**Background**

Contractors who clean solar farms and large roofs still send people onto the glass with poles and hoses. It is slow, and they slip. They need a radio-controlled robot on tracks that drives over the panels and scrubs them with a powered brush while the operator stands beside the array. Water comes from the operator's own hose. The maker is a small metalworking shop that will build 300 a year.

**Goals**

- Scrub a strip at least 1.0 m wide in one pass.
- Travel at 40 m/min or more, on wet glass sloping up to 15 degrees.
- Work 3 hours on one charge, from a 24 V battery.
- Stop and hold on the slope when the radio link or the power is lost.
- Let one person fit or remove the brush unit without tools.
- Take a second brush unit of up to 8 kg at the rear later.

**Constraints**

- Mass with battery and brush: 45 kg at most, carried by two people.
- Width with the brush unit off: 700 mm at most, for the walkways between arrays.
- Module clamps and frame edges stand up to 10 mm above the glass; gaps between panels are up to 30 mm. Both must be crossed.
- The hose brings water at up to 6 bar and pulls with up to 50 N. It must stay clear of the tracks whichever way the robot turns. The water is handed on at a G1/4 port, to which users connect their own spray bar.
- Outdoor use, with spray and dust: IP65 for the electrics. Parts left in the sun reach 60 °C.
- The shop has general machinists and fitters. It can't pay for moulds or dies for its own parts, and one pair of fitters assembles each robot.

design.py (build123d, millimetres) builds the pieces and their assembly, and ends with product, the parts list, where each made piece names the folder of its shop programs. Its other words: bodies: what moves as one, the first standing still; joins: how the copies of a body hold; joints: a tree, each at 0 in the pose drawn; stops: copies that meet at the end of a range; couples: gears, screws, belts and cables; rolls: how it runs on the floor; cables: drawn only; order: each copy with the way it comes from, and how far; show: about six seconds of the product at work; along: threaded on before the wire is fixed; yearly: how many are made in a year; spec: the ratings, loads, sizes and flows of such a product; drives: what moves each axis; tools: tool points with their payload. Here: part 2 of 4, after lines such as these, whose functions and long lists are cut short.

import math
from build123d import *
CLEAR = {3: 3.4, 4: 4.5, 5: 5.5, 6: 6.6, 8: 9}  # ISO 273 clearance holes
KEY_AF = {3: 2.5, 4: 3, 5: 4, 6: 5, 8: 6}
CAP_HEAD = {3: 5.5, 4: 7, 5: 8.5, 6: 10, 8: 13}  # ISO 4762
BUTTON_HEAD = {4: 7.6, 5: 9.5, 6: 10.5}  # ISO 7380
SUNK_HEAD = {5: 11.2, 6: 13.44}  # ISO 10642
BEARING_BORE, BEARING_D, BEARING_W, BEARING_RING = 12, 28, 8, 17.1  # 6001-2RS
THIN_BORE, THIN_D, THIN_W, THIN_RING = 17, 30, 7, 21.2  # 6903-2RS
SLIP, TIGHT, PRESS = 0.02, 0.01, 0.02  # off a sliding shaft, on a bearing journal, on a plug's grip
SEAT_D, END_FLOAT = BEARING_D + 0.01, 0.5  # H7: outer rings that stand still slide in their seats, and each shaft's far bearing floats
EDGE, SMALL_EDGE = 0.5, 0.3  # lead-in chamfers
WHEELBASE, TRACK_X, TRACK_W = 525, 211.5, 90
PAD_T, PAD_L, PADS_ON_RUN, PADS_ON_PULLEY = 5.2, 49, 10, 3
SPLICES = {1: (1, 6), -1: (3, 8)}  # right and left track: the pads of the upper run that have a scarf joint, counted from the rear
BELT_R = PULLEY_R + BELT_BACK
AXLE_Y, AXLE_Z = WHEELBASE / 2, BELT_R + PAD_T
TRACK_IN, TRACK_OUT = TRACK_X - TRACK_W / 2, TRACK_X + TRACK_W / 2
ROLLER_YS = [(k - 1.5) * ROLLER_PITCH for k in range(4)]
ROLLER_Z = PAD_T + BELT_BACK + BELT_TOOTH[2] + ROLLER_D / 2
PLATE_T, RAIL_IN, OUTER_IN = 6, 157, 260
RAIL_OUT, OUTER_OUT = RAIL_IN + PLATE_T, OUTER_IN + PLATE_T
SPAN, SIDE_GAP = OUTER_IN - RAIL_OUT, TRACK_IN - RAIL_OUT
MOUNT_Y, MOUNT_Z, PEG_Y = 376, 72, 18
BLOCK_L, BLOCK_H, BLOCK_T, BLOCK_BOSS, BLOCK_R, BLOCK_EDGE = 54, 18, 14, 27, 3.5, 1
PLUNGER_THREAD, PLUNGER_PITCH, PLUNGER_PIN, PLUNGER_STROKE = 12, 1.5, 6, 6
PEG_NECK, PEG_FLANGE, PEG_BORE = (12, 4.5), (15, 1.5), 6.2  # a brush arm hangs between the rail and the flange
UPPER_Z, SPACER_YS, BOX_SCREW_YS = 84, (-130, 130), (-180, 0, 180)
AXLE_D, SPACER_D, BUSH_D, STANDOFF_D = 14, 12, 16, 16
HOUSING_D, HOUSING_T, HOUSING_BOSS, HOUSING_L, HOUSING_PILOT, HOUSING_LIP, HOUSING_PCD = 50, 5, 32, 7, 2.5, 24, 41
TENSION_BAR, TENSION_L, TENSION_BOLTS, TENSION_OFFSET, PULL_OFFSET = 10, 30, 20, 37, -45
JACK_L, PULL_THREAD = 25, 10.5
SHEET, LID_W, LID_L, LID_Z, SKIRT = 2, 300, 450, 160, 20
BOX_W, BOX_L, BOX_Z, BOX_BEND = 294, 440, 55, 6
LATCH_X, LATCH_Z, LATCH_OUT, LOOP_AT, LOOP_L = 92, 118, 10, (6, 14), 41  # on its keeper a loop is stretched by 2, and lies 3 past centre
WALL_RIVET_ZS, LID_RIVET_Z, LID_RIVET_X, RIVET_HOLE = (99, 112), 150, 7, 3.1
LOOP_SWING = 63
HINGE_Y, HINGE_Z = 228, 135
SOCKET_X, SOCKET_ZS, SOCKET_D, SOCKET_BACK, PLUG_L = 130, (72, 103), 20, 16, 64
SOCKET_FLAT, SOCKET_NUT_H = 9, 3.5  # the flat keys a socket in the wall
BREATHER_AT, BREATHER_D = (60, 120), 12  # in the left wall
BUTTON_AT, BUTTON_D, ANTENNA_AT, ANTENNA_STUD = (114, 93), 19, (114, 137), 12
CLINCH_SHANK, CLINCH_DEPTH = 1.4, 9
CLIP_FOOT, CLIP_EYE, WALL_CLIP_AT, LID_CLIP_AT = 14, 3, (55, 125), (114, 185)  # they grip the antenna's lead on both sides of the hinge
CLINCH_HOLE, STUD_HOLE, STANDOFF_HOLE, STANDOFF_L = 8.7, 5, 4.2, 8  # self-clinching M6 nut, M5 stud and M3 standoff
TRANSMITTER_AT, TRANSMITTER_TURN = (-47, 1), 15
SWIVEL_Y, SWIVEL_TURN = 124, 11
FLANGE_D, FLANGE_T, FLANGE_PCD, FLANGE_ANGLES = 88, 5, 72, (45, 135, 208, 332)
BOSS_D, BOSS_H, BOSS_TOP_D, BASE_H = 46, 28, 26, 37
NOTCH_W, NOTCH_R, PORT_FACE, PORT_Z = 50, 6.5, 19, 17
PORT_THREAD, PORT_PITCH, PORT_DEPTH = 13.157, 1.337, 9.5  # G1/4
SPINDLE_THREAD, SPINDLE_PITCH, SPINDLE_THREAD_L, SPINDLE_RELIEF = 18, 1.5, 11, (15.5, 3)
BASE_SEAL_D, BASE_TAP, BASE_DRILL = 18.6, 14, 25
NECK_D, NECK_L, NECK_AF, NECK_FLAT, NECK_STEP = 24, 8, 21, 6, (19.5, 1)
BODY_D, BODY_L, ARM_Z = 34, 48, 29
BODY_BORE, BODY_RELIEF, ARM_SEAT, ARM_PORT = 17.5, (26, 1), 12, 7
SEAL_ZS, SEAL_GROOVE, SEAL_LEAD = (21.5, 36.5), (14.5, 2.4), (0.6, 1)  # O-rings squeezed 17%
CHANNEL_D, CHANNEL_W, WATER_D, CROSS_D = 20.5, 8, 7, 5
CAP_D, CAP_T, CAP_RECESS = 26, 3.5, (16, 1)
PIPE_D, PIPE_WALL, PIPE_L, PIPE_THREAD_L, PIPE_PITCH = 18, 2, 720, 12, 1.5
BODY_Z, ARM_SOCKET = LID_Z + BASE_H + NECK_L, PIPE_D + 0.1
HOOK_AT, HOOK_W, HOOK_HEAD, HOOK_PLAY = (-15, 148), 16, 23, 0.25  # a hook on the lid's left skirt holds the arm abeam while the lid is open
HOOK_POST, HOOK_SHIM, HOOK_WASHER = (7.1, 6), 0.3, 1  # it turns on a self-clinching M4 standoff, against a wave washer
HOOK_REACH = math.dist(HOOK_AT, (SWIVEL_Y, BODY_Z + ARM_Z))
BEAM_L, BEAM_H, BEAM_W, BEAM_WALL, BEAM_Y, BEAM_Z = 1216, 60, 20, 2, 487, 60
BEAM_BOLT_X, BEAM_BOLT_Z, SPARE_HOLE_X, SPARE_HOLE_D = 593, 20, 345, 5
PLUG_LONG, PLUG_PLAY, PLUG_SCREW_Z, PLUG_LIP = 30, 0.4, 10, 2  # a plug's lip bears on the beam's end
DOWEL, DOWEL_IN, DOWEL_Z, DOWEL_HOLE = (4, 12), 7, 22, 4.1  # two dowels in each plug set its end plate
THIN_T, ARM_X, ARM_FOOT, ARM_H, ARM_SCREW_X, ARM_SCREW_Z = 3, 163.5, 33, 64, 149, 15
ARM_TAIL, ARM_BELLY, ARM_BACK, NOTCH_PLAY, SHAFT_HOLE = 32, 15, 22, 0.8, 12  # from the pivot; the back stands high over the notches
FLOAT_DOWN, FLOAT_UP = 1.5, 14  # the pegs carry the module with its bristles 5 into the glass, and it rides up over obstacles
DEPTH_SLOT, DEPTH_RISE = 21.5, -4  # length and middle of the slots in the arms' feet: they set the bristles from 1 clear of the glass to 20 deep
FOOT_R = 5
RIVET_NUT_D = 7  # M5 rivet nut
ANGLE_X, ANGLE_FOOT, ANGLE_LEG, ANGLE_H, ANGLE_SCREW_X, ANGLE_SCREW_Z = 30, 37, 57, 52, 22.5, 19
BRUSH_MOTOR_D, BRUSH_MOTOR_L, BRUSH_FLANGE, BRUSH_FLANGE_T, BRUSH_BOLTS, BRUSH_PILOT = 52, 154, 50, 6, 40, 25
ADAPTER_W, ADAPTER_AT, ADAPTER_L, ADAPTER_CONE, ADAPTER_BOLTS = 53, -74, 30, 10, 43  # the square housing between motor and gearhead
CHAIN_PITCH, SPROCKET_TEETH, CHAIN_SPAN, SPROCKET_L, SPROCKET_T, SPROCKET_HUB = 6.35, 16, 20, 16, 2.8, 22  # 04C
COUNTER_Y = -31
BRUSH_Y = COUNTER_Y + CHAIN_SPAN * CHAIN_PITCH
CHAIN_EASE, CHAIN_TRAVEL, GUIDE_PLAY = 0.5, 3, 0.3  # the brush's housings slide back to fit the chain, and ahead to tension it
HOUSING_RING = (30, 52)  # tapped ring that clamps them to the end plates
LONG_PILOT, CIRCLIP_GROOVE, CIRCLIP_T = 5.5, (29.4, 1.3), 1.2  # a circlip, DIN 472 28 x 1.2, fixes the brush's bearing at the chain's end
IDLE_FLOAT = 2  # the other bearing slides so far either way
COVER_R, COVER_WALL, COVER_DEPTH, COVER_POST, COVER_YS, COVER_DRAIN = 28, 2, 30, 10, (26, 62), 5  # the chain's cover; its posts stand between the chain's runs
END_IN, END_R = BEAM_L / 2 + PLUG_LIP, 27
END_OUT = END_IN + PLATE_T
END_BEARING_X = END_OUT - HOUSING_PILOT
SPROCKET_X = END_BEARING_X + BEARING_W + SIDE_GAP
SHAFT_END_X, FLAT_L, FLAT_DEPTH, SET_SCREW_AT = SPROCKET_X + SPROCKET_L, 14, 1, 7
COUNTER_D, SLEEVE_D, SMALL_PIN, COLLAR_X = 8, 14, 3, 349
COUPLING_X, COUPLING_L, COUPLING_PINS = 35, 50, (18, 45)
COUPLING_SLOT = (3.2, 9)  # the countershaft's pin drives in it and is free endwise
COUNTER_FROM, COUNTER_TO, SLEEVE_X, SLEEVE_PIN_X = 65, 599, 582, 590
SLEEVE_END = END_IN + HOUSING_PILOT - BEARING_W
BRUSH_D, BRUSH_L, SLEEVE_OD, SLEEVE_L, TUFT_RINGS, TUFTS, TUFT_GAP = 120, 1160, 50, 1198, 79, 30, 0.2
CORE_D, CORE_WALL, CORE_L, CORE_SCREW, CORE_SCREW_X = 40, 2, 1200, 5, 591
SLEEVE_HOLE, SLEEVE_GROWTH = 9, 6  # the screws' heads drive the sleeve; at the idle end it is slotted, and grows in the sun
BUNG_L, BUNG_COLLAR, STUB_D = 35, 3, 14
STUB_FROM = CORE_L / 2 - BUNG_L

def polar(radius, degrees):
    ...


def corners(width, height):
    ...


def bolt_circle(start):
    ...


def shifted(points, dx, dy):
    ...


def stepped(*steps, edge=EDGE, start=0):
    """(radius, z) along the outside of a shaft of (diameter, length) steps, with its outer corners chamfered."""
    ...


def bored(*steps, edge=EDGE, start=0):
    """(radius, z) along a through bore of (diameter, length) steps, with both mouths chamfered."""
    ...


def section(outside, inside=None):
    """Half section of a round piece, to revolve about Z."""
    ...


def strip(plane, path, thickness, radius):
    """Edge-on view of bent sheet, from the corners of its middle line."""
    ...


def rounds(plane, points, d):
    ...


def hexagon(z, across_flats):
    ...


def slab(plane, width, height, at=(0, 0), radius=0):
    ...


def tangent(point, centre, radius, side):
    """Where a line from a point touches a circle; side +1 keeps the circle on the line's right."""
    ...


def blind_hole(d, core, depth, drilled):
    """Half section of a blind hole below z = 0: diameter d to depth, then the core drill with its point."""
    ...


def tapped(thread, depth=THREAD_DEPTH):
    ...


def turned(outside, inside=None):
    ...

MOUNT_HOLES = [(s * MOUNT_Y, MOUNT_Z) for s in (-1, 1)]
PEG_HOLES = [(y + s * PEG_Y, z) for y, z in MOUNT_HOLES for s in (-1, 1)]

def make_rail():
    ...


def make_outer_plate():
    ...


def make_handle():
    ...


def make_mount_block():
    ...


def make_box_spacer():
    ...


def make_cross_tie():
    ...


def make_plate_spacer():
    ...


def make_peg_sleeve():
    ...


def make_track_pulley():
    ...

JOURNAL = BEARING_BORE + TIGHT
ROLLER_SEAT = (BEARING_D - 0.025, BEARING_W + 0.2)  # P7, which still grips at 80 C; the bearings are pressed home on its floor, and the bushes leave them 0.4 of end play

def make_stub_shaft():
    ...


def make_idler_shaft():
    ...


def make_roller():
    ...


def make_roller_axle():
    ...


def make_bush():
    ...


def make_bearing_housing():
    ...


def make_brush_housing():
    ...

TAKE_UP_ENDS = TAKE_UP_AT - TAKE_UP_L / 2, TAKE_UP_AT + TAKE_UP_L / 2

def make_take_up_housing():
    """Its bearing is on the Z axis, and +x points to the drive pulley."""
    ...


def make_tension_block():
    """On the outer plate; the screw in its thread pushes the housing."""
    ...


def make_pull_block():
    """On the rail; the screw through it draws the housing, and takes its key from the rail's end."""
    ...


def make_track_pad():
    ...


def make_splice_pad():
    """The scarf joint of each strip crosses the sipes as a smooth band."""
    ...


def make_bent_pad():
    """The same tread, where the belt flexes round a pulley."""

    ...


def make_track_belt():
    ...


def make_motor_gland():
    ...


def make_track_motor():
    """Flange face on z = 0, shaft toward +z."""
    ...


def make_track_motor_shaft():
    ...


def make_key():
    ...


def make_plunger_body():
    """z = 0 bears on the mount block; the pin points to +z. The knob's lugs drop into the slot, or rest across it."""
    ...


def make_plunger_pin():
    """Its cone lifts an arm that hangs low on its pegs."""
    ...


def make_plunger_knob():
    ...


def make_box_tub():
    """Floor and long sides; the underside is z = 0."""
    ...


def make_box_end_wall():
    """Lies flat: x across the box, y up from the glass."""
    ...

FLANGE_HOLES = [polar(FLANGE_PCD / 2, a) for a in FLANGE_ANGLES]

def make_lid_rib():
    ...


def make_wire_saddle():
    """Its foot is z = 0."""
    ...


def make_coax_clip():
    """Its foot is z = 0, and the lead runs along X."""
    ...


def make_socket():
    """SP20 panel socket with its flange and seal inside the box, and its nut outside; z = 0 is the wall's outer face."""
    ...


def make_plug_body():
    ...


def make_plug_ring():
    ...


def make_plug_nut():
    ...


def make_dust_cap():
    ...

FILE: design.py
def make_latch_base():
    """Origin on the wall at the height of the lever's pin; -y points away from the box."""
    with BuildPart() as base:
        extrude(slab(Plane.XZ, 16, 33, (0, -10.5), 2), 2)
        with BuildSketch(Plane.YZ):
            with Locations((-LATCH_OUT / 2, 0)):
                Rectangle(LATCH_OUT, 6)
            with Locations((-LATCH_OUT, 0)):
                Circle(3)
        extrude(amount=6, both=True)
        extrude(rounds(Plane.YZ, [(-LATCH_OUT, 0)], 3), 8, both=True)
        extrude(rounds(Plane.XZ, [(0, z - LATCH_Z) for z in WALL_RIVET_ZS], RIVET_HOLE), 2, mode=Mode.SUBTRACT)
    return base.part


def make_latch_lever():
    with BuildPart() as lever:
        with BuildSketch(Plane.YZ):
            Polygon((-15, 4), (-15, -30), (-17, -36), (-15, -36), (-2, -24), (-2, -10), (-6, 4), align=None)
        extrude(amount=7.5, both=True)
        extrude(slab(Plane.XY, 12.4, 20, (0, -3.8)), 40, both=True, mode=Mode.SUBTRACT)
        extrude(rounds(Plane.YZ, [(-LATCH_OUT, 0)], 3.1), 8, both=True, mode=Mode.SUBTRACT)
        extrude(rounds(Plane.YZ, [(-LOOP_AT[0], -LOOP_AT[1])], 2.7), 8, both=True, mode=Mode.SUBTRACT)
    return lever.part


def make_latch_loop():
    """Hangs from its pivot, the X axis."""
    with BuildPart() as loop:
        with BuildLine(Plane.XZ) as path:
            FilletPolyline((-11.5, -12), (-11.5, -24), (-7, -LOOP_L), (7, -LOOP_L), (11.5, -24), (11.5, -12), radius=3)
        sweep(rounds(Plane.XY.offset(-12), [(-11.5, 0)], 2.5), path.line)
        extrude(rounds(Plane.YZ, [(0, 0)], 2.5), 11.5, both=True)
        extrude(rounds(Plane.XY.offset(3), [(-11.5, 0), (11.5, 0)], 6), -21)  # spring barrels
    return loop.part


def make_latch_keeper():
    """Origin on the lid's skirt between its rivets."""
    with BuildPart() as keeper:
        extrude(slab(Plane.XZ, 23, 9, radius=2), 2)
        with BuildSketch(Plane.YZ):
            Polygon((0, 0), (0, -5.7), (-6.5, -5.7), (-6.5, -1), (-5, -1), (-5, -4.2), (-2, -4.2), (-2, 0), align=None)
        extrude(amount=4, both=True)
        extrude(rounds(Plane.XZ, [(-LID_RIVET_X, 0), (LID_RIVET_X, 0)], RIVET_HOLE), 2, mode=Mode.SUBTRACT)
    return keeper.part


def make_hinge_wall_leaf():
    """Friction hinge about X, with a stop at 90 degrees."""
    wall = BOX_L / 2 - HINGE_Y
    with BuildPart() as leaf:
        with BuildSketch(Plane.YZ):
            Circle(4)
            with Locations((0, -1.5)):
                Rectangle(-2 * wall, 5)
        extrude(amount=20, both=True)
        Box(14, 20, 20, mode=Mode.SUBTRACT)
        extrude(rounds(Plane.YZ, [(0, 0)], 4), 20, both=True)
        extrude(slab(Plane.XZ.offset(-wall), 40, 44, (0, -21), 2), -2)
        extrude(rounds(Plane.XZ, [(0, z - HINGE_Z) for z in WALL_RIVET_ZS], RIVET_HOLE), 10, mode=Mode.SUBTRACT)
    return leaf.part


def make_hinge_lid_leaf():
    skirt = LID_L / 2 - HINGE_Y
    with BuildPart() as leaf:
        extrude(rounds(Plane.YZ, [(0, 0)], 8), 6.9, both=True)
        extrude(slab(Plane.XZ.offset(-skirt), 13.8, 8, (0, 4)), -2)
        extrude(slab(Plane.XZ.offset(-skirt), 40, 16, (0, 13), 2), -2)
        extrude(rounds(Plane.YZ, [(0, 0)], 4), 7, both=True, mode=Mode.SUBTRACT)
        extrude(rounds(Plane.XZ, [(s * LID_RIVET_X, LID_RIVET_Z - HINGE_Z) for s in (-1, 1)], RIVET_HOLE), 10, mode=Mode.SUBTRACT)
    return leaf.part


def make_button():
    """19 mm latching button; z = 0 is the underside of its head."""
    with BuildPart() as button:
        revolve(section([(8, -30), (8, -22), (BUTTON_D / 2, -22), (BUTTON_D / 2, 0), (11, 0), (11, 1), (9.5, 2.2), (7.5, 2.2), (7.5, 1), (6.5, 1), (6.5, 2.2)]), Axis.Z)
        with Locations((-4, 0, -30), (4, 0, -30)):
            Box(0.8, 2.8, 10)
    return button.part


def make_button_guard():
    with BuildPart() as guard:
        extrude(slab(Plane.XY, 26, 32, (0, 2), 2), 1.5)
        extrude(slab(Plane.XY, 25, 7, (0, 14.5)), 30)
        extrude(slab(Plane.XY.offset(5), 22, 7, (0, 13)), 23.5, mode=Mode.SUBTRACT)
        Hole((BUTTON_D + 0.2) / 2)
    return guard.part


def make_antenna_base():
    return turned([(ANTENNA_STUD / 2, -10), (ANTENNA_STUD / 2, 0), (16, 0), (16, 3), (14, 6), (9, 8), (4, 9), (4, 16)])


def make_antenna():
    return turned([(4, 0), (4.8, 3), (4.2, 38), (3.5, 40)])


def make_antenna_tip():
    return turned(stepped((6, 4)))


# ---------------------------------------------------------------- transmitter; origin between the sticks, lying on its back
STICK_X, TRANSMITTER_H, SCREEN_Y, KEY_X, PANEL_DEPTH = 43, 40, -60, 35, 0.8
SHOULDER_PANEL = [(22, 47), (55, 33.5), (61, 25), (44, 25), (22, 30)]
TRANSMITTER_HALF = [(22, 60), (64, 42), (76, 26), (76, -10), (73, -50), (69, -84), (58, -94), (44, -94), (42, -88)]
TRANSMITTER_KEYS = [(s * KEY_X, SCREEN_Y + k * 11.5) for s in (-1, 1) for k in (-1, 0, 1)]


def transmitter_outline(z, shrink):
    half = [(x * shrink, (y + 17) * shrink - 17) for x, y in TRANSMITTER_HALF]
    with BuildSketch(Plane.XY.offset(z)) as outline:
        Polygon(*[(-x, y) for x, y in half], *half[::-1], align=None)
        fillet([v for v in outline.vertices() if abs(v.X) > 50 * shrink or v.Y > 0], 14)
    return outline.sketch


def make_transmitter_case():
    with BuildPart() as case:
        loft([transmitter_outline(z, shrink) for z, shrink in ((0, 0.88), (4, 0.95), (12, 1), (25, 1), (31, 0.97), (34, 0.92))], ruled=True)
        with BuildSketch(Plane.XY.offset(34)) as deck:
            Polygon((-19, 53), (-58, 37), (-69, 22), (-69, -28), (-45, -33), (-45, -76), (-38, -82), (38, -82), (45, -76), (45, -33), (69, -28), (69, 22), (58, 37), (19, 53), align=None)
        extrude(amount=TRANSMITTER_H - 34)
        chamfer(case.edges().group_by(Axis.Z)[-1], 2.5)
        with Locations(*[Location((s * 57, y, 34), (0, 0, s * 12)) for s in (-1, 1) for y in (-41, -51, -61, -71)]):
            Box(17, 4, 3)  # grip ribs
        with Locations((-STICK_X, 0, TRANSMITTER_H), (STICK_X, 0, TRANSMITTER_H)):
            Hole(21.5, 9)
        with Locations((0, SCREEN_Y, TRANSMITTER_H)):
            Box(52, 32, 4, mode=Mode.SUBTRACT)
        with Locations((0, 22, TRANSMITTER_H)):
            Box(32, 26, 1.6, mode=Mode.SUBTRACT)  # power panel
        for s in (-1, 1):
            with BuildSketch(Plane.XY.offset(TRANSMITTER_H - PANEL_DEPTH)):
                Polygon(*[(s * x, y) for x, y in SHOULDER_PANEL][::-s], align=None)
                with Locations((s * KEY_X, SCREEN_Y)):
                    RectangleRounded(13, 35, 4)  # key pad
            extrude(amount=PANEL_DEPTH, dir=(0, 0, 1), mode=Mode.SUBTRACT)
        with Locations((0, -34, TRANSMITTER_H)):
            Box(90, 2, 2, mode=Mode.SUBTRACT)
        with Locations((0, -3, TRANSMITTER_H)):
            Box(9, 3.5, 8, mode=Mode.SUBTRACT)  # strap eye
        with Locations((-13, -2, TRANSMITTER_H), (13, -2, TRANSMITTER_H)):
            Box(4, 11, 5)  # trim rockers
        with Locations((-34, -26, TRANSMITTER_H), (34, -26, TRANSMITTER_H)):
            Box(12, 3.5, 5)
    return case.part


def make_gimbal():
    with BuildPart() as gimbal:
        revolve(section([(21.5, 0), (21.5, 9), (19, 9), (16, 3)], [(0, 0), (0, 3)]), Axis.Z)
        extrude(slab(Plane.XY, 34, 13, radius=2), 8)
        extrude(rounds(Plane.XY.offset(5), [(-8, 0), (8, 0)], 7), 4, mode=Mode.SUBTRACT)
    return gimbal.part


def make_stick():
    return turned(stepped((4, 12), (8, 10)))


def make_screen():
    with BuildPart() as screen:
        extrude(slab(Plane.XY, 52, 32), 1.5)
    return screen.part


def make_transmitter_key():
    return turned(stepped((8, 2 + PANEL_DEPTH)))


def make_transmitter_knob():
    return turned([(5, 0), (5, 2), (4, 3), (3.5, 11), (2.5, 12)])


def make_toggle():
    return turned([(4, 0), (4, 2), (2.5, 2), (2.5, 5), (1.3, 5), (2, 15), (1.2, 16)])


# ================================================================ hose swivel
BASE_OUTSIDE = [(FLANGE_D / 2 - EDGE, 0), (FLANGE_D / 2, EDGE), (FLANGE_D / 2, FLANGE_T - EDGE), (FLANGE_D / 2 - EDGE, FLANGE_T), (BOSS_D / 2, FLANGE_T), (BOSS_D / 2, BOSS_H), (BOSS_TOP_D / 2, BASE_H)]
BASE_SEAT = [(BASE_SEAL_D / 2, BASE_H - SPINDLE_RELIEF[1]), (BASE_SEAL_D / 2, BASE_H - EDGE), (BASE_SEAL_D / 2 + EDGE, BASE_H)]


def make_swivel_base():
    with BuildPart() as base:
        revolve(section(BASE_OUTSIDE), Axis.Z)
        revolve(section(BASE_SEAT), Axis.Z, mode=Mode.SUBTRACT)
        revolve(Pos(0, 0, BASE_H) * blind_hole(SPINDLE_THREAD, SPINDLE_THREAD - SPINDLE_PITCH, BASE_TAP, BASE_DRILL), Axis.Z, mode=Mode.SUBTRACT)
        extrude(slab(Plane.XY, NOTCH_W, FLANGE_D, (0, -PORT_FACE - FLANGE_D / 2), NOTCH_R), BASE_H, mode=Mode.SUBTRACT)
        with Locations(*FLANGE_HOLES):
            Hole(CLEAR[5] / 2)
        with Locations(Location((0, -PORT_FACE, PORT_Z), (90, 0, 0))):
            add(port_hole(), mode=Mode.SUBTRACT)
    return base.part


PORT_CORE, PORT_DRILL = 11.8, 16  # G1/4 tap drill


def port_hole():
    with BuildPart() as hole:
        revolve(blind_hole(PORT_THREAD, PORT_CORE, PORT_DEPTH, PORT_DRILL), Axis.Z)
    return hole.part


SPINDLE_D = THIN_BORE - TIGHT
SPINDLE_FOOT = -NECK_L - SPINDLE_THREAD_L
SPINDLE_OUTSIDE = stepped(
    (SPINDLE_THREAD, SPINDLE_THREAD_L - SPINDLE_RELIEF[1]), SPINDLE_RELIEF, (NECK_D, NECK_L - NECK_STEP[1]), NECK_STEP, (SPINDLE_D, BODY_L), start=SPINDLE_FOOT
)
WATER_DEPTH = ARM_Z + 1 - SPINDLE_FOOT
CAP_THREAD_DEPTH = 9


def make_swivel_spindle():
    """z = 0 is the shoulder under the lower bearing. It is screwed into the base with thread lock."""
    with BuildPart() as spindle:
        revolve(section(SPINDLE_OUTSIDE), Axis.Z)
        for z in SEAL_ZS:
            revolve(slab(Plane.XZ, 4, SEAL_GROOVE[1], (SEAL_GROOVE[0] / 2 + 2, z)), Axis.Z, mode=Mode.SUBTRACT)
        revolve(Location((0, 0, SPINDLE_FOOT), (180, 0, 0)) * blind_hole(WATER_D, WATER_D, WATER_DEPTH, WATER_DEPTH), Axis.Z, mode=Mode.SUBTRACT)
        extrude(rounds(Plane.XZ, [(0, ARM_Z)], CROSS_D), NECK_D, both=True, mode=Mode.SUBTRACT)
        with Locations((0, 0, BODY_L)):
            add(tapped(6, CAP_THREAD_DEPTH), mode=Mode.SUBTRACT)
        with GridLocations(0, NECK_AF + 4, 1, 2), Locations((0, 0, -NECK_L / 2)):
            Box(NECK_D, 4, NECK_FLAT, mode=Mode.SUBTRACT)  # spanner flats
    return spindle.part


BODY_OUTSIDE = stepped((BODY_D, BODY_L), edge=1)
CHANNEL = [(r, ARM_Z + s * z) for s in (-1, 1) for r, z in ((BODY_BORE / 2 - EDGE, CHANNEL_W / 2 + 2 * EDGE), (BODY_BORE / 2 + EDGE, CHANNEL_W / 2), (CHANNEL_D / 2, CHANNEL_W / 2))[::-s]]
THIN_SEAT = (THIN_D - TIGHT, THIN_W + 0.05)


def housing_bore(stock=0):
    """Bearing seat, relief and the O-rings' lead-in, from both ends; stock is what is left on a side until the arm is welded on."""
    (d, depth), (wide, long) = THIN_SEAT, SEAL_LEAD
    floor = depth + BODY_RELIEF[1]
    end = [(d / 2 + SMALL_EDGE, 0), (d / 2 - stock, SMALL_EDGE + stock), (d / 2 - stock, depth), (BODY_RELIEF[0] / 2, depth), (BODY_RELIEF[0] / 2, floor),
           (BODY_BORE / 2 + wide, floor), (BODY_BORE / 2 - stock, floor + long * (1 + stock / wide))]
    return end + [(r, BODY_L - z) for r, z in end[::-1]]


def make_swivel_housing():
    with BuildPart() as housing:
        revolve(section(BODY_OUTSIDE, housing_bore()), Axis.Z)
        revolve(section(CHANNEL), Axis.Z, mode=Mode.SUBTRACT)
        extrude(rounds(Plane.XZ.offset(-ARM_SEAT), [(0, ARM_Z)], ARM_SOCKET), -BODY_D, mode=Mode.SUBTRACT)
        extrude(rounds(Plane.XZ, [(0, ARM_Z)], ARM_PORT), -BODY_D, mode=Mode.SUBTRACT)
    return housing.part


CAP_OUTSIDE = stepped((NECK_STEP[0], 0.7), (CAP_D, CAP_T - 0.7))
CAP_INSIDE = bored((CLEAR[6], CAP_T - CAP_RECESS[1]), CAP_RECESS, edge=0)


def make_swivel_cap():
    return turned(CAP_OUTSIDE, CAP_INSIDE)


def make_arm_hook():
    """It turns about Z, and +y leads. The jaws are arcs about the pivot, so that the arm's load can't lever it open."""
    seat = math.degrees(HOOK_PLAY / HOOK_REACH)
    with BuildPart() as hook:
        with BuildSketch() as blank:
            with Locations((HOOK_REACH / 2, 0)):
                SlotCenterToCenter(HOOK_REACH, HOOK_W)
            with Locations((HOOK_REACH, 0)):
                Circle(HOOK_HEAD)
            fillet([v for v in blank.vertices() if 1 < v.X < HOOK_REACH], HOOK_W / 2)
            SlotArc(Edge.make_circle(HOOK_REACH, start_angle=seat, end_angle=15), PIPE_D + 2 * HOOK_PLAY, mode=Mode.SUBTRACT)
            fillet(blank.vertices().sort_by(Axis.Y)[-2:], 2)
            Circle((HOOK_POST[0] + 0.2) / 2, mode=Mode.SUBTRACT)
        extrude(amount=THIN_T)
    return hook.part


def make_hose_arm():
    with BuildPart() as pipe:
        with BuildSketch():
            Circle(PIPE_D / 2)
            Circle(PIPE_D / 2 - PIPE_WALL, mode=Mode.SUBTRACT)
        extrude(amount=PIPE_L)
    return pipe.part


def make_hose_coupling():
    outside = stepped((25, 13), (22, 3), (27, 9), (25, 2), (27, 12), (25, 2), (27, 6), (22, 3), edge=1)
    return turned(outside, bored((PIPE_D, PIPE_THREAD_L), (10, 20), (15, 18), edge=0))


def make_outlet_body():
    with BuildPart() as body:
        revolve(section(stepped((PORT_THREAD, 8), (18, 14), start=-8)), Axis.Z)
        extrude(hexagon(0, 19), 6)
        revolve(section(bored((8, 10), (12, 12), start=-8, edge=0)), Axis.Z, mode=Mode.SUBTRACT)
    return body.part


def make_outlet_collar():
    return turned(stepped((15, 2), (21, 3), start=14), bored((12, 5), start=14, edge=SMALL_EDGE))


# ================================================================ brush module
ARM_NUTS = [(s * ARM_SCREW_X, t * ARM_SCREW_Z) for s in (1, -1) for t in (-1, 1)]
ANGLE_NUTS = [(ANGLE_X + s * ANGLE_SCREW_X, t * ANGLE_SCREW_Z) for s in (1, -1) for t in (-1, 1)]
BEAM_BOLTS = [(s * BEAM_BOLT_X, t * BEAM_BOLT_Z) for s in (1, -1) for t in (-1, 1)]
SPARE_HOLES = corners(2 * SPARE_HOLE_X, 2 * ARM_SCREW_Z)


def make_brush_beam():
    with BuildPart() as beam:
        with BuildSketch(Plane.YZ):
            with Locations((BEAM_W / 2, 0)):
                Rectangle(BEAM_W, BEAM_H)
                Rectangle(BEAM_W - 2 * BEAM_WALL, BEAM_H - 2 * BEAM_WALL, mode=Mode.SUBTRACT)
        extrude(amount=BEAM_L / 2, both=True)
        extrude(rounds(Plane.XZ, ARM_NUTS + ANGLE_NUTS, RIVET_NUT_D), -BEAM_WALL, mode=Mode.SUBTRACT)
        extrude(rounds(Plane.XZ, SPARE_HOLES, SPARE_HOLE_D), -BEAM_WALL, mode=Mode.SUBTRACT)
        extrude(rounds(Plane.XZ, BEAM_BOLTS, CLEAR[5]), -BEAM_W, mode=Mode.SUBTRACT)
    return beam.part


PLUG_W, PLUG_H = BEAM_W - 2 * BEAM_WALL - PLUG_PLAY, BEAM_H - 2 * BEAM_WALL - PLUG_PLAY
PLUG_BOLTS = [(s * BEAM_BOLT_Z, BEAM_BOLT_X - END_IN) for s in (-1, 1)]


def beam_plug_outline():
    return slab(Plane.XY, PLUG_W, PLUG_H, radius=1.5)


def beam_plug_lip():
    return slab(Plane.XY, BEAM_W, BEAM_H, radius=EDGE)


DOWEL_SEAT, DOWEL_CORE, DOWEL_DRILL = DOWEL[0] - PRESS, DOWEL[0] - 0.2, DOWEL_IN + 1


def dowel_core():
    with BuildPart() as hole:
        revolve(blind_hole(DOWEL_CORE, DOWEL_CORE, DOWEL_DRILL, DOWEL_DRILL), Axis.Z)
    return hole.part


def make_beam_plug():
    """Its outer end is z = 0."""
    with BuildPart() as plug:
        extrude(beam_plug_outline(), -PLUG_LONG)
        extrude(beam_plug_lip(), -PLUG_LIP)
        with Locations((0, -PLUG_SCREW_Z), (0, PLUG_SCREW_Z)):
            add(tapped(5), mode=Mode.SUBTRACT)
        with Locations((0, -DOWEL_Z), (0, DOWEL_Z)):
            CounterSinkHole(DOWEL_SEAT / 2, DOWEL_SEAT / 2 + SMALL_EDGE, DOWEL_IN, counter_sink_angle=90)
            add(dowel_core(), mode=Mode.SUBTRACT)
        extrude(rounds(Plane.YZ, PLUG_BOLTS, CLEAR[6]), PLUG_W, both=True, mode=Mode.SUBTRACT)
    return plug.part


PLUG_HOLES, DOWEL_HOLES = ([(BEAM_W / 2, s * z) for s in (-1, 1)] for z in (PLUG_SCREW_Z, DOWEL_Z))


GUIDE_AT, GUIDE_L, END_NOSE = BRUSH_Y + (CHAIN_TRAVEL - CHAIN_EASE) / 2, CHAIN_TRAVEL + CHAIN_EASE, BRUSH_Y + CHAIN_TRAVEL
GUIDE_SLOTS = [(GUIDE_AT, s * HOUSING_PCD / 2) for s in (-1, 1)]
COUNTER_HOLES = shifted(bolt_circle(45) + bolt_circle(0), COUNTER_Y, 0)
COVER_HOLES = [(y, 0) for y in COVER_YS]


def end_plate_blank(driven):
    top, nose, counter = BEAM_H / 2, (END_NOSE, 0), (COUNTER_Y, 0)
    front, rear = tangent((BEAM_W, top), nose, END_R, 1), tangent((0, top), counter, END_R, -1)
    with BuildSketch() as blank:
        with BuildLine():
            Polyline((0, top), (BEAM_W, top), front)
            RadiusArc(front, (END_NOSE + END_R, 0), END_R)
            if driven:
                Polyline((END_NOSE + END_R, 0), (COUNTER_Y - END_R, 0))
                RadiusArc((COUNTER_Y - END_R, 0), rear, END_R)
                Line(rear, (0, top))
            else:
                Polyline((END_NOSE + END_R, 0), (0, 0), (0, top))
        make_face()
        mirror(about=Plane.XZ)
        with Locations((GUIDE_AT, 0)):  # for the pilot of the brush's housing, and two of its screws
            SlotCenterToCenter(GUIDE_L, HOUSING_BOSS + GUIDE_PLAY, mode=Mode.SUBTRACT)
            SlotCenterToCenter(GUIDE_L + HOUSING_PCD, CLEAR[4], mode=Mode.SUBTRACT)
    return blank.sketch


def end_plate(driven):
    with BuildPart() as plate:
        extrude(end_plate_blank(driven), PLATE_T, dir=(0, 0, 1))
        with BuildSketch():
            with Locations(*GUIDE_SLOTS):
                SlotCenterToCenter(GUIDE_L, CLEAR[4])
        extrude(amount=PLATE_T, mode=Mode.SUBTRACT)
        with Locations(Pos(0, 0, PLATE_T)):
            with Locations(*PLUG_HOLES):
                Hole(CLEAR[5] / 2)
            with Locations(*DOWEL_HOLES):
                Hole(DOWEL_HOLE / 2)
            if driven:
                with Locations((COUNTER_Y, 0)):
                    CounterSinkHole(HOUSING_BOSS / 2, HOUSING_BOSS / 2 + EDGE, counter_sink_angle=90)
                with Locations(*COUNTER_HOLES, *COVER_HOLES):
                    Hole(4 / 2)
    return plate.part


def housing_ring_blank():
    with BuildSketch() as blank:
        Circle(HOUSING_RING[1] / 2)
        Circle(HOUSING_RING[0] / 2, mode=Mode.SUBTRACT)
    return blank.sketch


def make_housing_ring():
    with BuildPart() as ring:
        extrude(housing_ring_blank(), THIN_T)
        with Locations(*bolt_circle(0)):
            Hole(4 / 2)
    return ring.part


def make_idle_end_plate():
    return end_plate(False)


def make_drive_end_plate():
    return end_plate(True)


def make_chain_cover():
    """Milled from bar; z = 0 bears on the drive end plate. It leaves room for the brush's housing to slide ahead."""
    middle, length = (COUNTER_Y + END_NOSE) / 2, END_NOSE - COUNTER_Y
    with BuildPart() as cover:
        with BuildSketch():
            with Locations((middle, 0)):
                SlotCenterToCenter(length, 2 * COVER_R)
        extrude(amount=COVER_DEPTH + COVER_WALL)
        with BuildSketch():
            with Locations((middle, 0)):
                SlotCenterToCenter(length, 2 * (COVER_R - COVER_WALL))
            with Locations(*COVER_HOLES):
                Circle(COVER_POST / 2, mode=Mode.SUBTRACT)
        extrude(amount=COVER_DEPTH, mode=Mode.SUBTRACT)
        with Locations(*COVER_HOLES):
            Hole(CLEAR[4] / 2)
        extrude(rounds(Plane.XZ, [(x, COVER_DEPTH / 2) for x in (COUNTER_Y, END_NOSE)], COVER_DRAIN), COVER_R + 1, mode=Mode.SUBTRACT)
    return cover.part


PIVOT = (MOUNT_Y - BEAM_Y, MOUNT_Z - BEAM_Z)


def arm_web():
    """The flat part of a brush arm, up to its bend. The notches' ends meet the pegs at the ends of the float."""
    tail, neck, bend = PIVOT[0] - ARM_TAIL, PIVOT[0] + ARM_TAIL, -2 * THIN_T
    high, low, top, bottom = PIVOT[1] + ARM_BACK, PIVOT[1] - ARM_BELLY, DEPTH_RISE + ARM_H / 2, DEPTH_RISE - ARM_H / 2
    with BuildSketch() as web:
        Polygon((tail, low), (neck, low), (COUNTER_Y, bottom), (bend, bottom), (bend, top), (COUNTER_Y, top), (neck, high), (tail, high), align=None)
        fillet(web.vertices().group_by(Axis.X)[0], 4)
        for side, angle in ((1, FLOAT_DOWN), (-1, FLOAT_UP)):
            along, up = polar(PEG_Y, angle)
            with Locations((PIVOT[0] + side * along, PIVOT[1] + up - NOTCH_PLAY - ARM_BELLY)):
                SlotCenterToCenter(2 * ARM_BELLY, PEG_NECK[0] + 2 * NOTCH_PLAY, rotation=90, mode=Mode.SUBTRACT)
        with Locations(PIVOT):
            Circle((PLUNGER_PIN + 0.2) / 2, mode=Mode.SUBTRACT)
        with Locations((COUNTER_Y, DEPTH_RISE)):
            SlotCenterToCenter(DEPTH_SLOT, SHAFT_HOLE, rotation=90, mode=Mode.SUBTRACT)
    return web.sketch


def make_right_brush_arm():
    middle = THIN_T / 2
    with BuildPart() as arm:
        extrude(arm_web(), THIN_T)
        extrude(strip(Plane.XZ.offset(-DEPTH_RISE), [(-3 * THIN_T, middle), (-middle, middle), (-middle, THIN_T - ARM_FOOT)], THIN_T, THIN_T), ARM_H / 2, both=True)
        fillet(arm.edges().filter_by(Axis.X).group_by(Axis.Z)[0], FOOT_R)
        with BuildSketch(Plane.YZ):
            with Locations(*[(DEPTH_RISE + s * ARM_SCREW_Z, ARM_SCREW_X - ARM_X) for s in (-1, 1)]):
                SlotCenterToCenter(DEPTH_SLOT, CLEAR[5])
        extrude(amount=-THIN_T, mode=Mode.SUBTRACT)
    return arm.part


def make_left_brush_arm():
    with BuildPart() as arm:
        add(mirror(make_right_brush_arm(), Plane.XY, mode=Mode.PRIVATE))
    return arm.part


BRUSH_MOTOR_HOLES = shifted(corners(BRUSH_BOLTS, BRUSH_BOLTS), COUNTER_Y, 0)
ANGLE_HOLE = BRUSH_PILOT + 0.2


def make_motor_angle():
    """Two stand back to back on z = 0."""
    middle = THIN_T / 2
    with BuildPart() as angle:
        extrude(strip(Plane.XZ, [(-ANGLE_LEG, middle), (-middle, middle), (-middle, ANGLE_FOOT)], THIN_T, THIN_T), ANGLE_H / 2, both=True)
        fillet(angle.edges().filter_by(Axis.X).group_by(Axis.Z)[-1] + angle.edges().filter_by(Axis.Z).group_by(Axis.X)[0], FOOT_R)
        extrude(rounds(Plane.XY, [(COUNTER_Y, 0)], ANGLE_HOLE), THIN_T, mode=Mode.SUBTRACT)
        extrude(rounds(Plane.XY, BRUSH_MOTOR_HOLES, CLEAR[4]), THIN_T, mode=Mode.SUBTRACT)
        extrude(rounds(Plane.YZ, [(s * ANGLE_SCREW_Z, ANGLE_SCREW_X) for s in (-1, 1)], CLEAR[5]), -THIN_T, mode=Mode.SUBTRACT)
    return angle.part


BRUSH_MOTOR_X = ANGLE_X - THIN_T


def gearhead_adapter():
    """Square at the motor, and coned down to the gearhead; the plug on top covers the pinion's clamp screw."""
    end, top = ADAPTER_AT + ADAPTER_L, Plane.XZ.offset(-ADAPTER_W / 2)
    with BuildPart() as adapter:
        extrude(slab(Plane.XY.offset(ADAPTER_AT), ADAPTER_W, ADAPTER_W, radius=4), ADAPTER_L)
        revolve(section([(0.7 * ADAPTER_W, ADAPTER_AT), (0.7 * ADAPTER_W, end - ADAPTER_CONE), (BRUSH_MOTOR_D / 2 - 1, end)]), Axis.Z, mode=Mode.INTERSECT)
        with BuildSketch(top):
            with Locations((ADAPTER_W / 4, end - ADAPTER_CONE - 2)):
                Circle(4)
                Circle(3.5, mode=Mode.SUBTRACT)
                RegularPolygon(1.5, 6, major_radius=False)
        extrude(amount=2, mode=Mode.SUBTRACT)
    return adapter.part


def make_brush_motor():
    with BuildPart() as case:
        extrude(slab(Plane.XY, BRUSH_FLANGE, BRUSH_FLANGE, radius=3), -BRUSH_FLANGE_T)
        d = BRUSH_MOTOR_D
        barrel = stepped((d, 4), (d - 1, 1), (d, 74), (d - 1, 1), (d, 34), (d - 1, 1), (d, 22), (d - 1, 1), (d, BRUSH_MOTOR_L - 138 - BRUSH_FLANGE_T), start=-BRUSH_MOTOR_L, edge=1)
        revolve(section(barrel), Axis.Z)
        revolve(section(stepped((BRUSH_PILOT, 6), start=-1)), Axis.Z)
        add(gearhead_adapter())
        with Locations(*[Location((x, y, ADAPTER_AT), (180, 0, 0)) for x, y in corners(ADAPTER_BOLTS, ADAPTER_BOLTS)]):
            add(make_cap_screw(4, 12))  # they hold the motor to the adapter
        with Locations((0, 0, 5)):
            Hole((COUNTER_D + 0.06) / 2, 25)
        with Locations(*corners(BRUSH_BOLTS, BRUSH_BOLTS)):
            Hole(4 / 2, BRUSH_FLANGE_T)
    return case.part


def cross_holes(heights, d):
    return rounds(Plane.XZ, [(0, z) for z in heights], d)

def make_brush_motor_shaft():
    with BuildPart() as shaft:
        revolve(section(stepped((COUNTER_D - TIGHT, COUNTER_FROM - 2 - BRUSH_MOTOR_X + 20), start=-20)), Axis.Z)
        extrude(cross_holes([COUPLING_X + COUPLING_PINS[0] - BRUSH_MOTOR_X], SMALL_PIN), COUNTER_D, both=True, mode=Mode.SUBTRACT)
    return shaft.part


COUPLING_OUTSIDE, COUPLING_INSIDE = stepped((SLEEVE_D, COUPLING_L)), bored((COUNTER_D, COUPLING_L), edge=SMALL_EDGE)


def make_coupling():
    with BuildPart() as sleeve:
        revolve(section(COUPLING_OUTSIDE, COUPLING_INSIDE), Axis.Z)
        extrude(cross_holes(COUPLING_PINS[:1], SMALL_PIN), SLEEVE_D, both=True, mode=Mode.SUBTRACT)
        extrude(slab(Plane.XY.offset(COUPLING_L), COUPLING_SLOT[0], 2 * SLEEVE_D), -COUPLING_SLOT[1], mode=Mode.SUBTRACT)
    return sleeve.part


COUNTER_END = (COUNTER_D - 2 * SLIP, 22)
COUNTER_OUTSIDE = stepped(COUNTER_END, (COUNTER_D, COUNTER_TO - COUNTER_FROM - 2 * COUNTER_END[1]), COUNTER_END)
COUNTER_PINS = (COUPLING_X + COUPLING_PINS[1] - COUNTER_FROM, SLEEVE_PIN_X - COUNTER_FROM)


def make_countershaft():
    with BuildPart() as shaft:
        revolve(section(COUNTER_OUTSIDE), Axis.Z)
        extrude(cross_holes(COUNTER_PINS, SMALL_PIN), COUNTER_D, both=True, mode=Mode.SUBTRACT)
    return shaft.part


SPROCKET_SEAT = (BEARING_BORE - SLIP, SIDE_GAP + SPROCKET_L)


def sprocket_flat(length):
    """The flat for the sprocket's set screw, at the +z end of a shaft."""
    return slab(Plane.XZ.offset(FLAT_DEPTH - BEARING_BORE / 2), BEARING_BORE, FLAT_L, (0, length - FLAT_L / 2))


SPROCKET_SHAFT_OUTSIDE = stepped((SLEEVE_D, SLEEVE_END - SLEEVE_X), (JOURNAL, SPROCKET_X - SIDE_GAP - SLEEVE_END), SPROCKET_SEAT)
SLEEVE_DEPTH = COUNTER_TO - SLEEVE_X + 1


def make_sprocket_shaft():
    with BuildPart() as shaft:
        revolve(section(SPROCKET_SHAFT_OUTSIDE), Axis.Z)
        revolve(Rot(180, 0, 0) * blind_hole(COUNTER_D, COUNTER_D - 0.2, SLEEVE_DEPTH, SLEEVE_DEPTH + 1), Axis.Z, mode=Mode.SUBTRACT)
        extrude(cross_holes([SLEEVE_PIN_X - SLEEVE_X], SMALL_PIN), SLEEVE_D, both=True, mode=Mode.SUBTRACT)
        extrude(sprocket_flat(SHAFT_END_X - SLEEVE_X), -2, mode=Mode.SUBTRACT)
    return shaft.part


def make_shaft_collar():
    with BuildPart() as collar:
        revolve(section(stepped((SLEEVE_D, 12), start=-6), bored((COUNTER_D, 12), start=-6, edge=SMALL_EDGE)), Axis.Z)
        extrude(cross_holes([0], 4), SLEEVE_D, mode=Mode.SUBTRACT)
    return collar.part


SPROCKET_R = CHAIN_PITCH / 2 / math.sin(math.pi / SPROCKET_TEETH)


def make_sprocket():
    with BuildPart() as sprocket:
        with BuildSketch(Plane.XY.offset(SPROCKET_L - SPROCKET_T)):
            Circle(SPROCKET_R + 1.5)
            with PolarLocations(SPROCKET_R, SPROCKET_TEETH):
                Circle(1.7, mode=Mode.SUBTRACT)
                Polygon((-0.6, -1.55), (2, -2.9), (2, 2.9), (-0.6, 1.55), align=None, mode=Mode.SUBTRACT)
        extrude(amount=SPROCKET_T)
        extrude(rounds(Plane.XY, [(0, 0)], SPROCKET_HUB), SPROCKET_L)
        Hole(BEARING_BORE / 2)
        extrude(cross_holes([SET_SCREW_AT], 5), -SPROCKET_HUB, mode=Mode.SUBTRACT)
    return sprocket.part


def make_chain():
    """56 links round two sprockets, on the X axis at 0 and at the centre distance."""
    span, wrap = CHAIN_SPAN * CHAIN_PITCH, SPROCKET_TEETH // 2
    half = [(k * CHAIN_PITCH, SPROCKET_R) for k in range(CHAIN_SPAN)] + shifted([polar(SPROCKET_R, 90 - 180 * k / wrap) for k in range(wrap)], span, 0)
    pins = half + [(span - x, -y) for x, y in half]
    links = [Location(((a[0] + b[0]) / 2, (a[1] + b[1]) / 2), math.degrees(math.atan2(b[1] - a[1], b[0] - a[0]))) for a, b in zip(pins, pins[1:] + pins[:1])]
    with BuildPart() as chain:
        for first, z, height in ((0, 1.6, 5.8), (1, 2.5, 5.2)):
            with BuildSketch(Plane.XY.offset(z), Plane.XY.offset(-z - 0.8)):
                with Locations(*links[first::2]):
                    SlotCenterToCenter(CHAIN_PITCH, height)
            extrude(amount=0.8)
        extrude(rounds(Plane.XY.offset(-3.7), pins, 3.3), 7.4)
    return chain.part


def make_core_tube():
    with BuildPart() as tube:
        with BuildSketch():
            Circle(CORE_D / 2)
            Circle(CORE_D / 2 - CORE_WALL, mode=Mode.SUBTRACT)
        extrude(amount=CORE_L / 2, both=True)
        extrude(cross_holes([-CORE_SCREW_X, CORE_SCREW_X], CLEAR[CORE_SCREW]), -CORE_D, mode=Mode.SUBTRACT)
    return tube.part


def make_brush_roller():
    """Tufts in staggered rings on a plastic sleeve."""
    step, spacing = 360 / TUFTS, BRUSH_L / TUFT_RINGS
    bore, tip = CORE_D + 0.3, (step - math.degrees(2 * TUFT_GAP / BRUSH_D)) / 2
    with BuildPart() as ring:
        with BuildSketch():
            Polygon(*[polar(r, step * k + a) for k in range(TUFTS) for r, a in ((SLEEVE_OD / 2 + 1, -step / 2), (BRUSH_D / 2, -tip), (BRUSH_D / 2, tip))], align=None)
            Circle(bore / 2, mode=Mode.SUBTRACT)
        extrude(amount=(spacing - TUFT_GAP) / 2, both=True)
    with BuildPart() as roller:
        revolve(slab(Plane.XZ, (SLEEVE_OD - bore) / 2, SLEEVE_L, ((SLEEVE_OD + bore) / 4, 0)), Axis.Z)
        with BuildSketch(Plane.XZ):
            with Locations((0, CORE_SCREW_X)):
                Circle(SLEEVE_HOLE / 2)
            with Locations((0, -CORE_SCREW_X - SLEEVE_GROWTH)):
                SlotCenterToCenter(4 * SLEEVE_GROWTH, SLEEVE_HOLE, rotation=90)
        extrude(amount=-SLEEVE_OD, mode=Mode.SUBTRACT)
        with Locations(*[Location((0, 0, (k - TUFT_RINGS // 2) * spacing), (0, 0, step / 2 * (k % 2))) for k in range(TUFT_RINGS)]):
            add(ring.part)
    return roller.part


BUNG_OUTSIDE, BUNG_INSIDE = stepped((CORE_D - 2 * CORE_WALL - 0.2, BUNG_L), (CORE_D, BUNG_COLLAR)), bored((STUB_D, BUNG_L + BUNG_COLLAR))
STUB_SCREW = CORE_SCREW_X - STUB_FROM


def make_brush_plug():
    with BuildPart() as plug:
        revolve(section(BUNG_OUTSIDE, BUNG_INSIDE), Axis.Z)
        extrude(cross_holes([STUB_SCREW], CLEAR[CORE_SCREW]), CORE_D, both=True, mode=Mode.SUBTRACT)
    return plug.part


def brush_stub_outside(driven):
    return stepped((STUB_D - SLIP, END_BEARING_X - STUB_FROM - (0 if driven else IDLE_FLOAT)), (JOURNAL, BEARING_W), *[SPROCKET_SEAT] * driven)


def brush_stub(driven):
    with BuildPart() as stub:
        revolve(section(brush_stub_outside(driven)), Axis.Z)
        extrude(cross_holes([STUB_SCREW], CORE_SCREW), STUB_D, both=True, mode=Mode.SUBTRACT)
        if driven:
            extrude(sprocket_flat(SHAFT_END_X - STUB_FROM), -2, mode=Mode.SUBTRACT)
    return stub.part


def make_idle_brush_stub():
    return brush_stub(False)


def make_driven_brush_stub():
    return brush_stub(True)


# ================================================================ standard parts
def shank(d, length):
    lead = min(0.12 * d, 0.6)
    return [(d / 2 - lead, -length), (d / 2, lead - length)]


def socket_screw(outside, key, depth):
    with BuildPart() as screw:
        revolve(section(outside), Axis.Z)
        extrude(hexagon(outside[-1][1], key), -depth, mode=Mode.SUBTRACT)
    return screw.part


def make_cap_screw(d, length):
    r = CAP_HEAD[d] / 2
    return socket_screw([*shank(d, length), (d / 2, 0), (r, 0), (r, 0.9 * d), (0.9 * r, d)], KEY_AF[d], 0.55 * d)


def make_button_screw(d, length):
    r, h = BUTTON_HEAD[d] / 2, 0.55 * d
    return socket_screw([*shank(d, length), (d / 2, 0), (r, 0), (r, 0.15 * h), (0.9 * r, 0.4 * h), (0.7 * r, 0.75 * h), (0.45 * r, h)], KEY_AF[d] - 1, 0.6 * h)


def make_sunk_screw(d, length):
    return socket_screw([*shank(d, length), (d / 2, (d - SUNK_HEAD[d]) / 2), (SUNK_HEAD[d] / 2, 0)], KEY_AF[d] - 1, 0.44 * d)


def make_set_screw(d, length):
    return socket_screw([*shank(d, length), (d / 2, 0)], d / 2, 0.39 * length)


def make_nut(d, across_flats, height, collar=0):
    with BuildPart() as nut:
        extrude(hexagon(0, across_flats), height)
        if collar:
            revolve(section([(0.47 * across_flats, height), (0.4 * across_flats, height + collar)]), Axis.Z)
        Hole(d / 2)
    return nut.part


def make_ring(bore, outside, width, edge=0):
    """Bearing rings without their balls, washers, standoffs and rivet nuts"""
    return turned(stepped((outside, width), edge=edge), bored((bore, width), edge=edge))


def make_clinch_nut():
    """Closed at its far end, so that no water passes the thread."""
    with BuildPart() as nut:
        revolve(section(stepped((CLINCH_HOLE, CLINCH_SHANK), (11, 4), (7.8, 8), start=-CLINCH_SHANK, edge=0)), Axis.Z)
        extrude(rounds(Plane.XY.offset(-CLINCH_SHANK), [(0, 0)], 6), CLINCH_DEPTH, mode=Mode.SUBTRACT)
    return nut.part


def make_stud(length):
    return turned([(2.5, 0), (2.5, length - 0.6), (1.9, length)])


def make_rivet():
    head = [(0.9, 1.7), (1.9, 1.1), (2.6, 0)]
    return turned([*[(r, -4 - h) for r, h in head], (1.5, -4), (1.5, 0), *head[::-1]])


def make_spring_pin(d, length):
    return turned(stepped((d, length), start=-length / 2, edge=SMALL_EDGE))


def make_dowel():
    return turned(stepped(DOWEL, edge=0.4))


def make_circlip():
    """DIN 472, as it sits in its groove."""
    r = CIRCLIP_GROOVE[0] / 2
    with BuildPart() as clip:
        with BuildSketch():
            Circle(r)
            with Locations((0.4, 0)):
                Circle(r - 2.5, mode=Mode.SUBTRACT)
            with PolarLocations(r - 2.8, 2, -25, 100):
                Circle(2)
                Circle(1, mode=Mode.SUBTRACT)
            with Locations((r, 0)):
                Rectangle(r, 6.8, mode=Mode.SUBTRACT)
        extrude(amount=CIRCLIP_T)
    return clip.part


def make_o_ring(bore, cord):
    with BuildPart() as ring:
        Torus((bore + cord) / 2, cord / 2)
    return ring.part


# ================================================================ places
def facing(point, z_dir, x_dir):
    return Location(Plane(origin=point, x_dir=x_dir, z_dir=z_dir))


def right(x, y, z):
    """The piece's z points to the right, its x ahead and its y up."""
    return facing((x, y, z), (1, 0, 0), (0, 1, 0))


def left(x, y, z):
    return facing((x, y, z), (-1, 0, 0), (0, 1, 0))


def ahead(x, y, z):
    return facing((x, y, z), (0, 1, 0), (1, 0, 0))


def astern(x, y, z):
    return facing((x, y, z), (0, -1, 0), (1, 0, 0))


def below(x, y, z):
    return facing((x, y, z), (0, 0, -1), (1, 0, 0))


def twice(*places):
    """As given, and again turned half round the robot's middle."""
    return [Rot(0, 0, turn) * place for turn in (0, 180) for place in places]


def at_ends(*places):
    """On the brush module: as given at the right end, and again at the left."""
    return [MODULE * Rot(0, turn, 0) * place for turn in (0, 180) for place in places]


MODULE = Pos(0, BEAM_Y, BEAM_Z)
SWIVEL = Pos(0, SWIVEL_Y, BODY_Z) * Rot(0, 0, SWIVEL_TURN)
TRANSMITTER = Pos(*TRANSMITTER_AT, LID_Z) * Rot(0, 0, TRANSMITTER_TURN)
DRIVE, IDLER = right(0, AXLE_Y, AXLE_Z), right(0, -AXLE_Y, AXLE_Z) * Rot(0, 0, 90)  # both in mesh with the belt
RUN_PADS = [Rot(turn, 0, 0) * Pos(0, (k + 0.5) * WHEELBASE / PADS_ON_RUN - AXLE_Y, BELT_R) for turn in (0, 180) for k in range(PADS_ON_RUN)]
WRAP_PADS = [Pos(0, s * AXLE_Y, 0) * Rot(-s * 180 * (k + 0.5) / PADS_ON_PULLEY, 0, 0) * Pos(0, 0, BELT_R) for s in (1, -1) for k in range(PADS_ON_PULLEY)]
FLAT_PADS = [Pos(s * TRACK_X, 0, AXLE_Z) * place for s in (1, -1) for k, place in enumerate(RUN_PADS) if k not in SPLICES[s]]
SPLICE_PADS = [Pos(s * TRACK_X, 0, AXLE_Z) * RUN_PADS[k] for s in (1, -1) for k in SPLICES[s]]
BENT_PADS = [Pos(s * TRACK_X, 0, AXLE_Z) * place for s in (1, -1) for place in WRAP_PADS]
ROLLER_BEARINGS = [right(x, y, ROLLER_Z) for y in ROLLER_YS for x in (TRACK_IN + ROLLER_SEAT[1] - BEARING_W, TRACK_OUT - ROLLER_SEAT[1])]
TAKE_UPS = [left(RAIL_IN, -AXLE_Y, AXLE_Z), right(OUTER_OUT, -AXLE_Y, AXLE_Z)]
IDLER_BEARINGS = [TAKE_UPS[0], TAKE_UPS[1] * Pos(0, 0, -END_FLOAT)]
TENSIONERS = [TAKE_UPS[0] * Pos(PULL_OFFSET, 0, 0), TAKE_UPS[1] * Pos(TENSION_OFFSET, 0, 0)]
JACKS = [TENSIONERS[0] * Location((-TENSION_BAR / 2, 0, TENSION_BAR / 2), (0, -90, 0)), TAKE_UPS[1] * Location((TAKE_UP_ENDS[1] + JACK_L, 0, TENSION_BAR / 2), (0, 90, 0))]
MOUNTS = [right(RAIL_IN - BLOCK_T, y, z) for y, z in MOUNT_HOLES]
PLUNGER_PINS = [place * Pos(0, 0, -PLUNGER_STROKE) * Rot(0, 0, 90) if place.position.Y < 0 else place for place in twice(*MOUNTS)]
PEGS = twice(*[right(RAIL_OUT, y, z) for y, z in PEG_HOLES])
HOOK = left(SHEET - LID_W / 2, *HOOK_AT)
HOOK_REST = Vector(BOX_SCREW_YS[0] - HOOK_AT[0], HOOK_AT[1] - UPPER_Z)  # stowed, the hook's head lies on the rear box spacer
HOOK_STOWED = math.degrees(math.atan2(HOOK_REST.Y, HOOK_REST.X) + math.acos((HOOK_REST.length**2 + HOOK_REACH**2 - (HOOK_HEAD + STANDOFF_D / 2) ** 2) / (2 * HOOK_REST.length * HOOK_REACH)))
HOOK_SWING = 360 - math.degrees(math.acos((SWIVEL_Y - HOOK_AT[0]) / HOOK_REACH)) - HOOK_STOWED
COAX_CLIPS = [astern(WALL_CLIP_AT[0], BOX_L / 2 - SHEET, WALL_CLIP_AT[1]), below(*LID_CLIP_AT, LID_Z - SHEET) * Rot(0, 0, 90)]
BREATHER = left(-BOX_W / 2, *BREATHER_AT)
SOCKETS = [astern(SOCKET_X, -BOX_L / 2, z) for z in SOCKET_ZS]
PLUGS = [SOCKETS[0], *twice(*SOCKETS)[2:]]
LATCHES = [Pos(s * LATCH_X, -BOX_L / 2, LATCH_Z) for s in (1, -1)]
LOOPS = [place * Pos(0, -LOOP_AT[0], -LOOP_AT[1]) * Rot(-swing, 0, 0) for place, swing in zip(LATCHES, (0, LOOP_SWING))]
HINGES = [Pos(s * LATCH_X, HINGE_Y, HINGE_Z) for s in (1, -1)]
DUST_CAPS = [(107, -240, 58), (146, -274, 97)]
COUNTER_HOUSINGS = [MODULE * left(END_IN, COUNTER_Y, 0) * Rot(0, 0, 45), MODULE * right(END_OUT, COUNTER_Y, 0)]
BRUSH_HOUSINGS = at_ends(right(END_OUT, BRUSH_Y, 0) * Rot(0, 0, 45))
DRIVE_HOUSINGS = twice(right(OUTER_OUT, AXLE_Y, AXLE_Z) * Rot(0, 0, 45))
HOUSINGS = DRIVE_HOUSINGS + COUNTER_HOUSINGS
SHAFT_BEARINGS = [place * Pos(0, 0, -HOUSING_PILOT - floats) for place, floats in zip(DRIVE_HOUSINGS + BRUSH_HOUSINGS + COUNTER_HOUSINGS, (END_FLOAT, END_FLOAT, 0, IDLE_FLOAT, 0, 0))]
SPROCKETS = [MODULE * right(SPROCKET_X, y, 0) for y in (COUNTER_Y, BRUSH_Y)]
CHAIN_X = SHAFT_END_X - SPROCKET_T / 2
TRACK_GLAND, BRUSH_GLAND = (13, 0), (0, 10)  # off the motors' axes
BRUSH_MOTOR = MODULE * right(BRUSH_MOTOR_X, COUNTER_Y, 0)

if __name__ == "__main__":
    rail, outer_plate, handle, mount_block = make_rail(), make_outer_plate(), make_handle(), make_mount_block()
    box_spacer, cross_tie, plate_spacer, peg_sleeve = make_box_spacer(), make_cross_tie(), make_plate_spacer(), make_peg_sleeve()
    pulley, stub_shaft, idler_shaft = make_track_pulley(), make_stub_shaft(), make_idler_shaft()
    roller, axle, bush = make_roller(), make_roller_axle(), make_bush()
    housing, take_up, tension_block, pull_block = make_bearing_housing(), make_take_up_housing(), make_tension_block(), make_pull_block()
    belt, pad, splice_pad, bent_pad = make_track_belt(), make_track_pad(), make_splice_pad(), make_bent_pad()
    track_motor, track_motor_shaft, motor_gland, key = make_track_motor(), make_track_motor_shaft(), make_motor_gland(), make_key()
    plunger_body, plunger_pin, plunger_knob = make_plunger_body(), make_plunger_pin(), make_plunger_knob()
    end_wall, socket, dust_cap = make_box_end_wall(), make_socket(), make_dust_cap()
    plug_body, plug_ring, plug_nut = make_plug_body(), make_plug_ring(), make_plug_nut()
    latch_base, latch_lever, latch_loop, latch_keeper = make_latch_base(), make_latch_lever(), make_latch_loop(), make_latch_keeper()
    wall_leaf, lid_leaf, saddle, lid_rib = make_hinge_wall_leaf(), make_hinge_lid_leaf(), make_wire_saddle(), make_lid_rib()
    gimbal, stick, transmitter_key, transmitter_knob, toggle = make_gimbal(), make_stick(), make_transmitter_key(), make_transmitter_knob(), make_toggle()
    beam_plug, motor_angle, brush_plug, sprocket, housing_ring = make_beam_plug(), make_motor_angle(), make_brush_plug(), make_sprocket(), make_housing_ring()
    brush_housing, dowel, coax_clip = make_brush_housing(), make_dowel(), make_coax_clip()
    inner_ring, outer_ring = make_ring(BEARING_BORE, BEARING_RING, BEARING_W, 0.3), make_ring(BEARING_RING + 0.1, BEARING_D, BEARING_W, 0.3)
    thin_inner, thin_outer = make_ring(THIN_BORE, THIN_RING, THIN_W, 0.3), make_ring(THIN_RING + 0.1, THIN_D, THIN_W, 0.3)
    m3x6, m4x10, m4x14, m4x16 = make_cap_screw(3, 6), make_cap_screw(4, 10), make_cap_screw(4, 14), make_cap_screw(4, 16)
    m4x40 = make_cap_screw(4, 40)
    m5x10, m5x12, m5x30, m5x90 = make_cap_screw(5, 10), make_cap_screw(5, 12), make_cap_screw(5, 30), make_cap_screw(5, 90)
    m6x16, m6x25, m8x20 = make_cap_screw(6, 16), make_cap_screw(6, 25), make_cap_screw(8, 20)
    button_m5x16, button_m5x30, button_m6x30 = make_button_screw(5, 16), make_button_screw(5, 30), make_button_screw(6, 30)
    sunk_m5x20, sunk_m6x16, set_m5, jack_screw = make_sunk_screw(5, 20), make_sunk_screw(6, 16), make_set_screw(5, 6), make_cap_screw(5, JACK_L)
    lock_nut, socket_nut = make_nut(5, 8, 4.7, 1.5), make_nut(SOCKET_D, 24, SOCKET_NUT_H)
    clinch_nut, rivet_nut, standoff = make_clinch_nut(), make_ring(5, RIVET_NUT_D, 11), make_ring(3, STANDOFF_HOLE, STANDOFF_L)
    stud, rivet, end_washer = make_stud(12), make_rivet(), make_ring(5.3, 15, 1.2)
    small_pin, seal = make_spring_pin(SMALL_PIN, SLEEVE_D), make_o_ring(SEAL_GROOVE[0], 1.8)

    assembly = Compound(children=[
        # box
        Pos(0, 0, BOX_Z) * make_box_tub(),  # Box tub-1
        *[p * end_wall for p in twice(astern(0, SHEET - BOX_L / 2, 0))],  # Box end wall
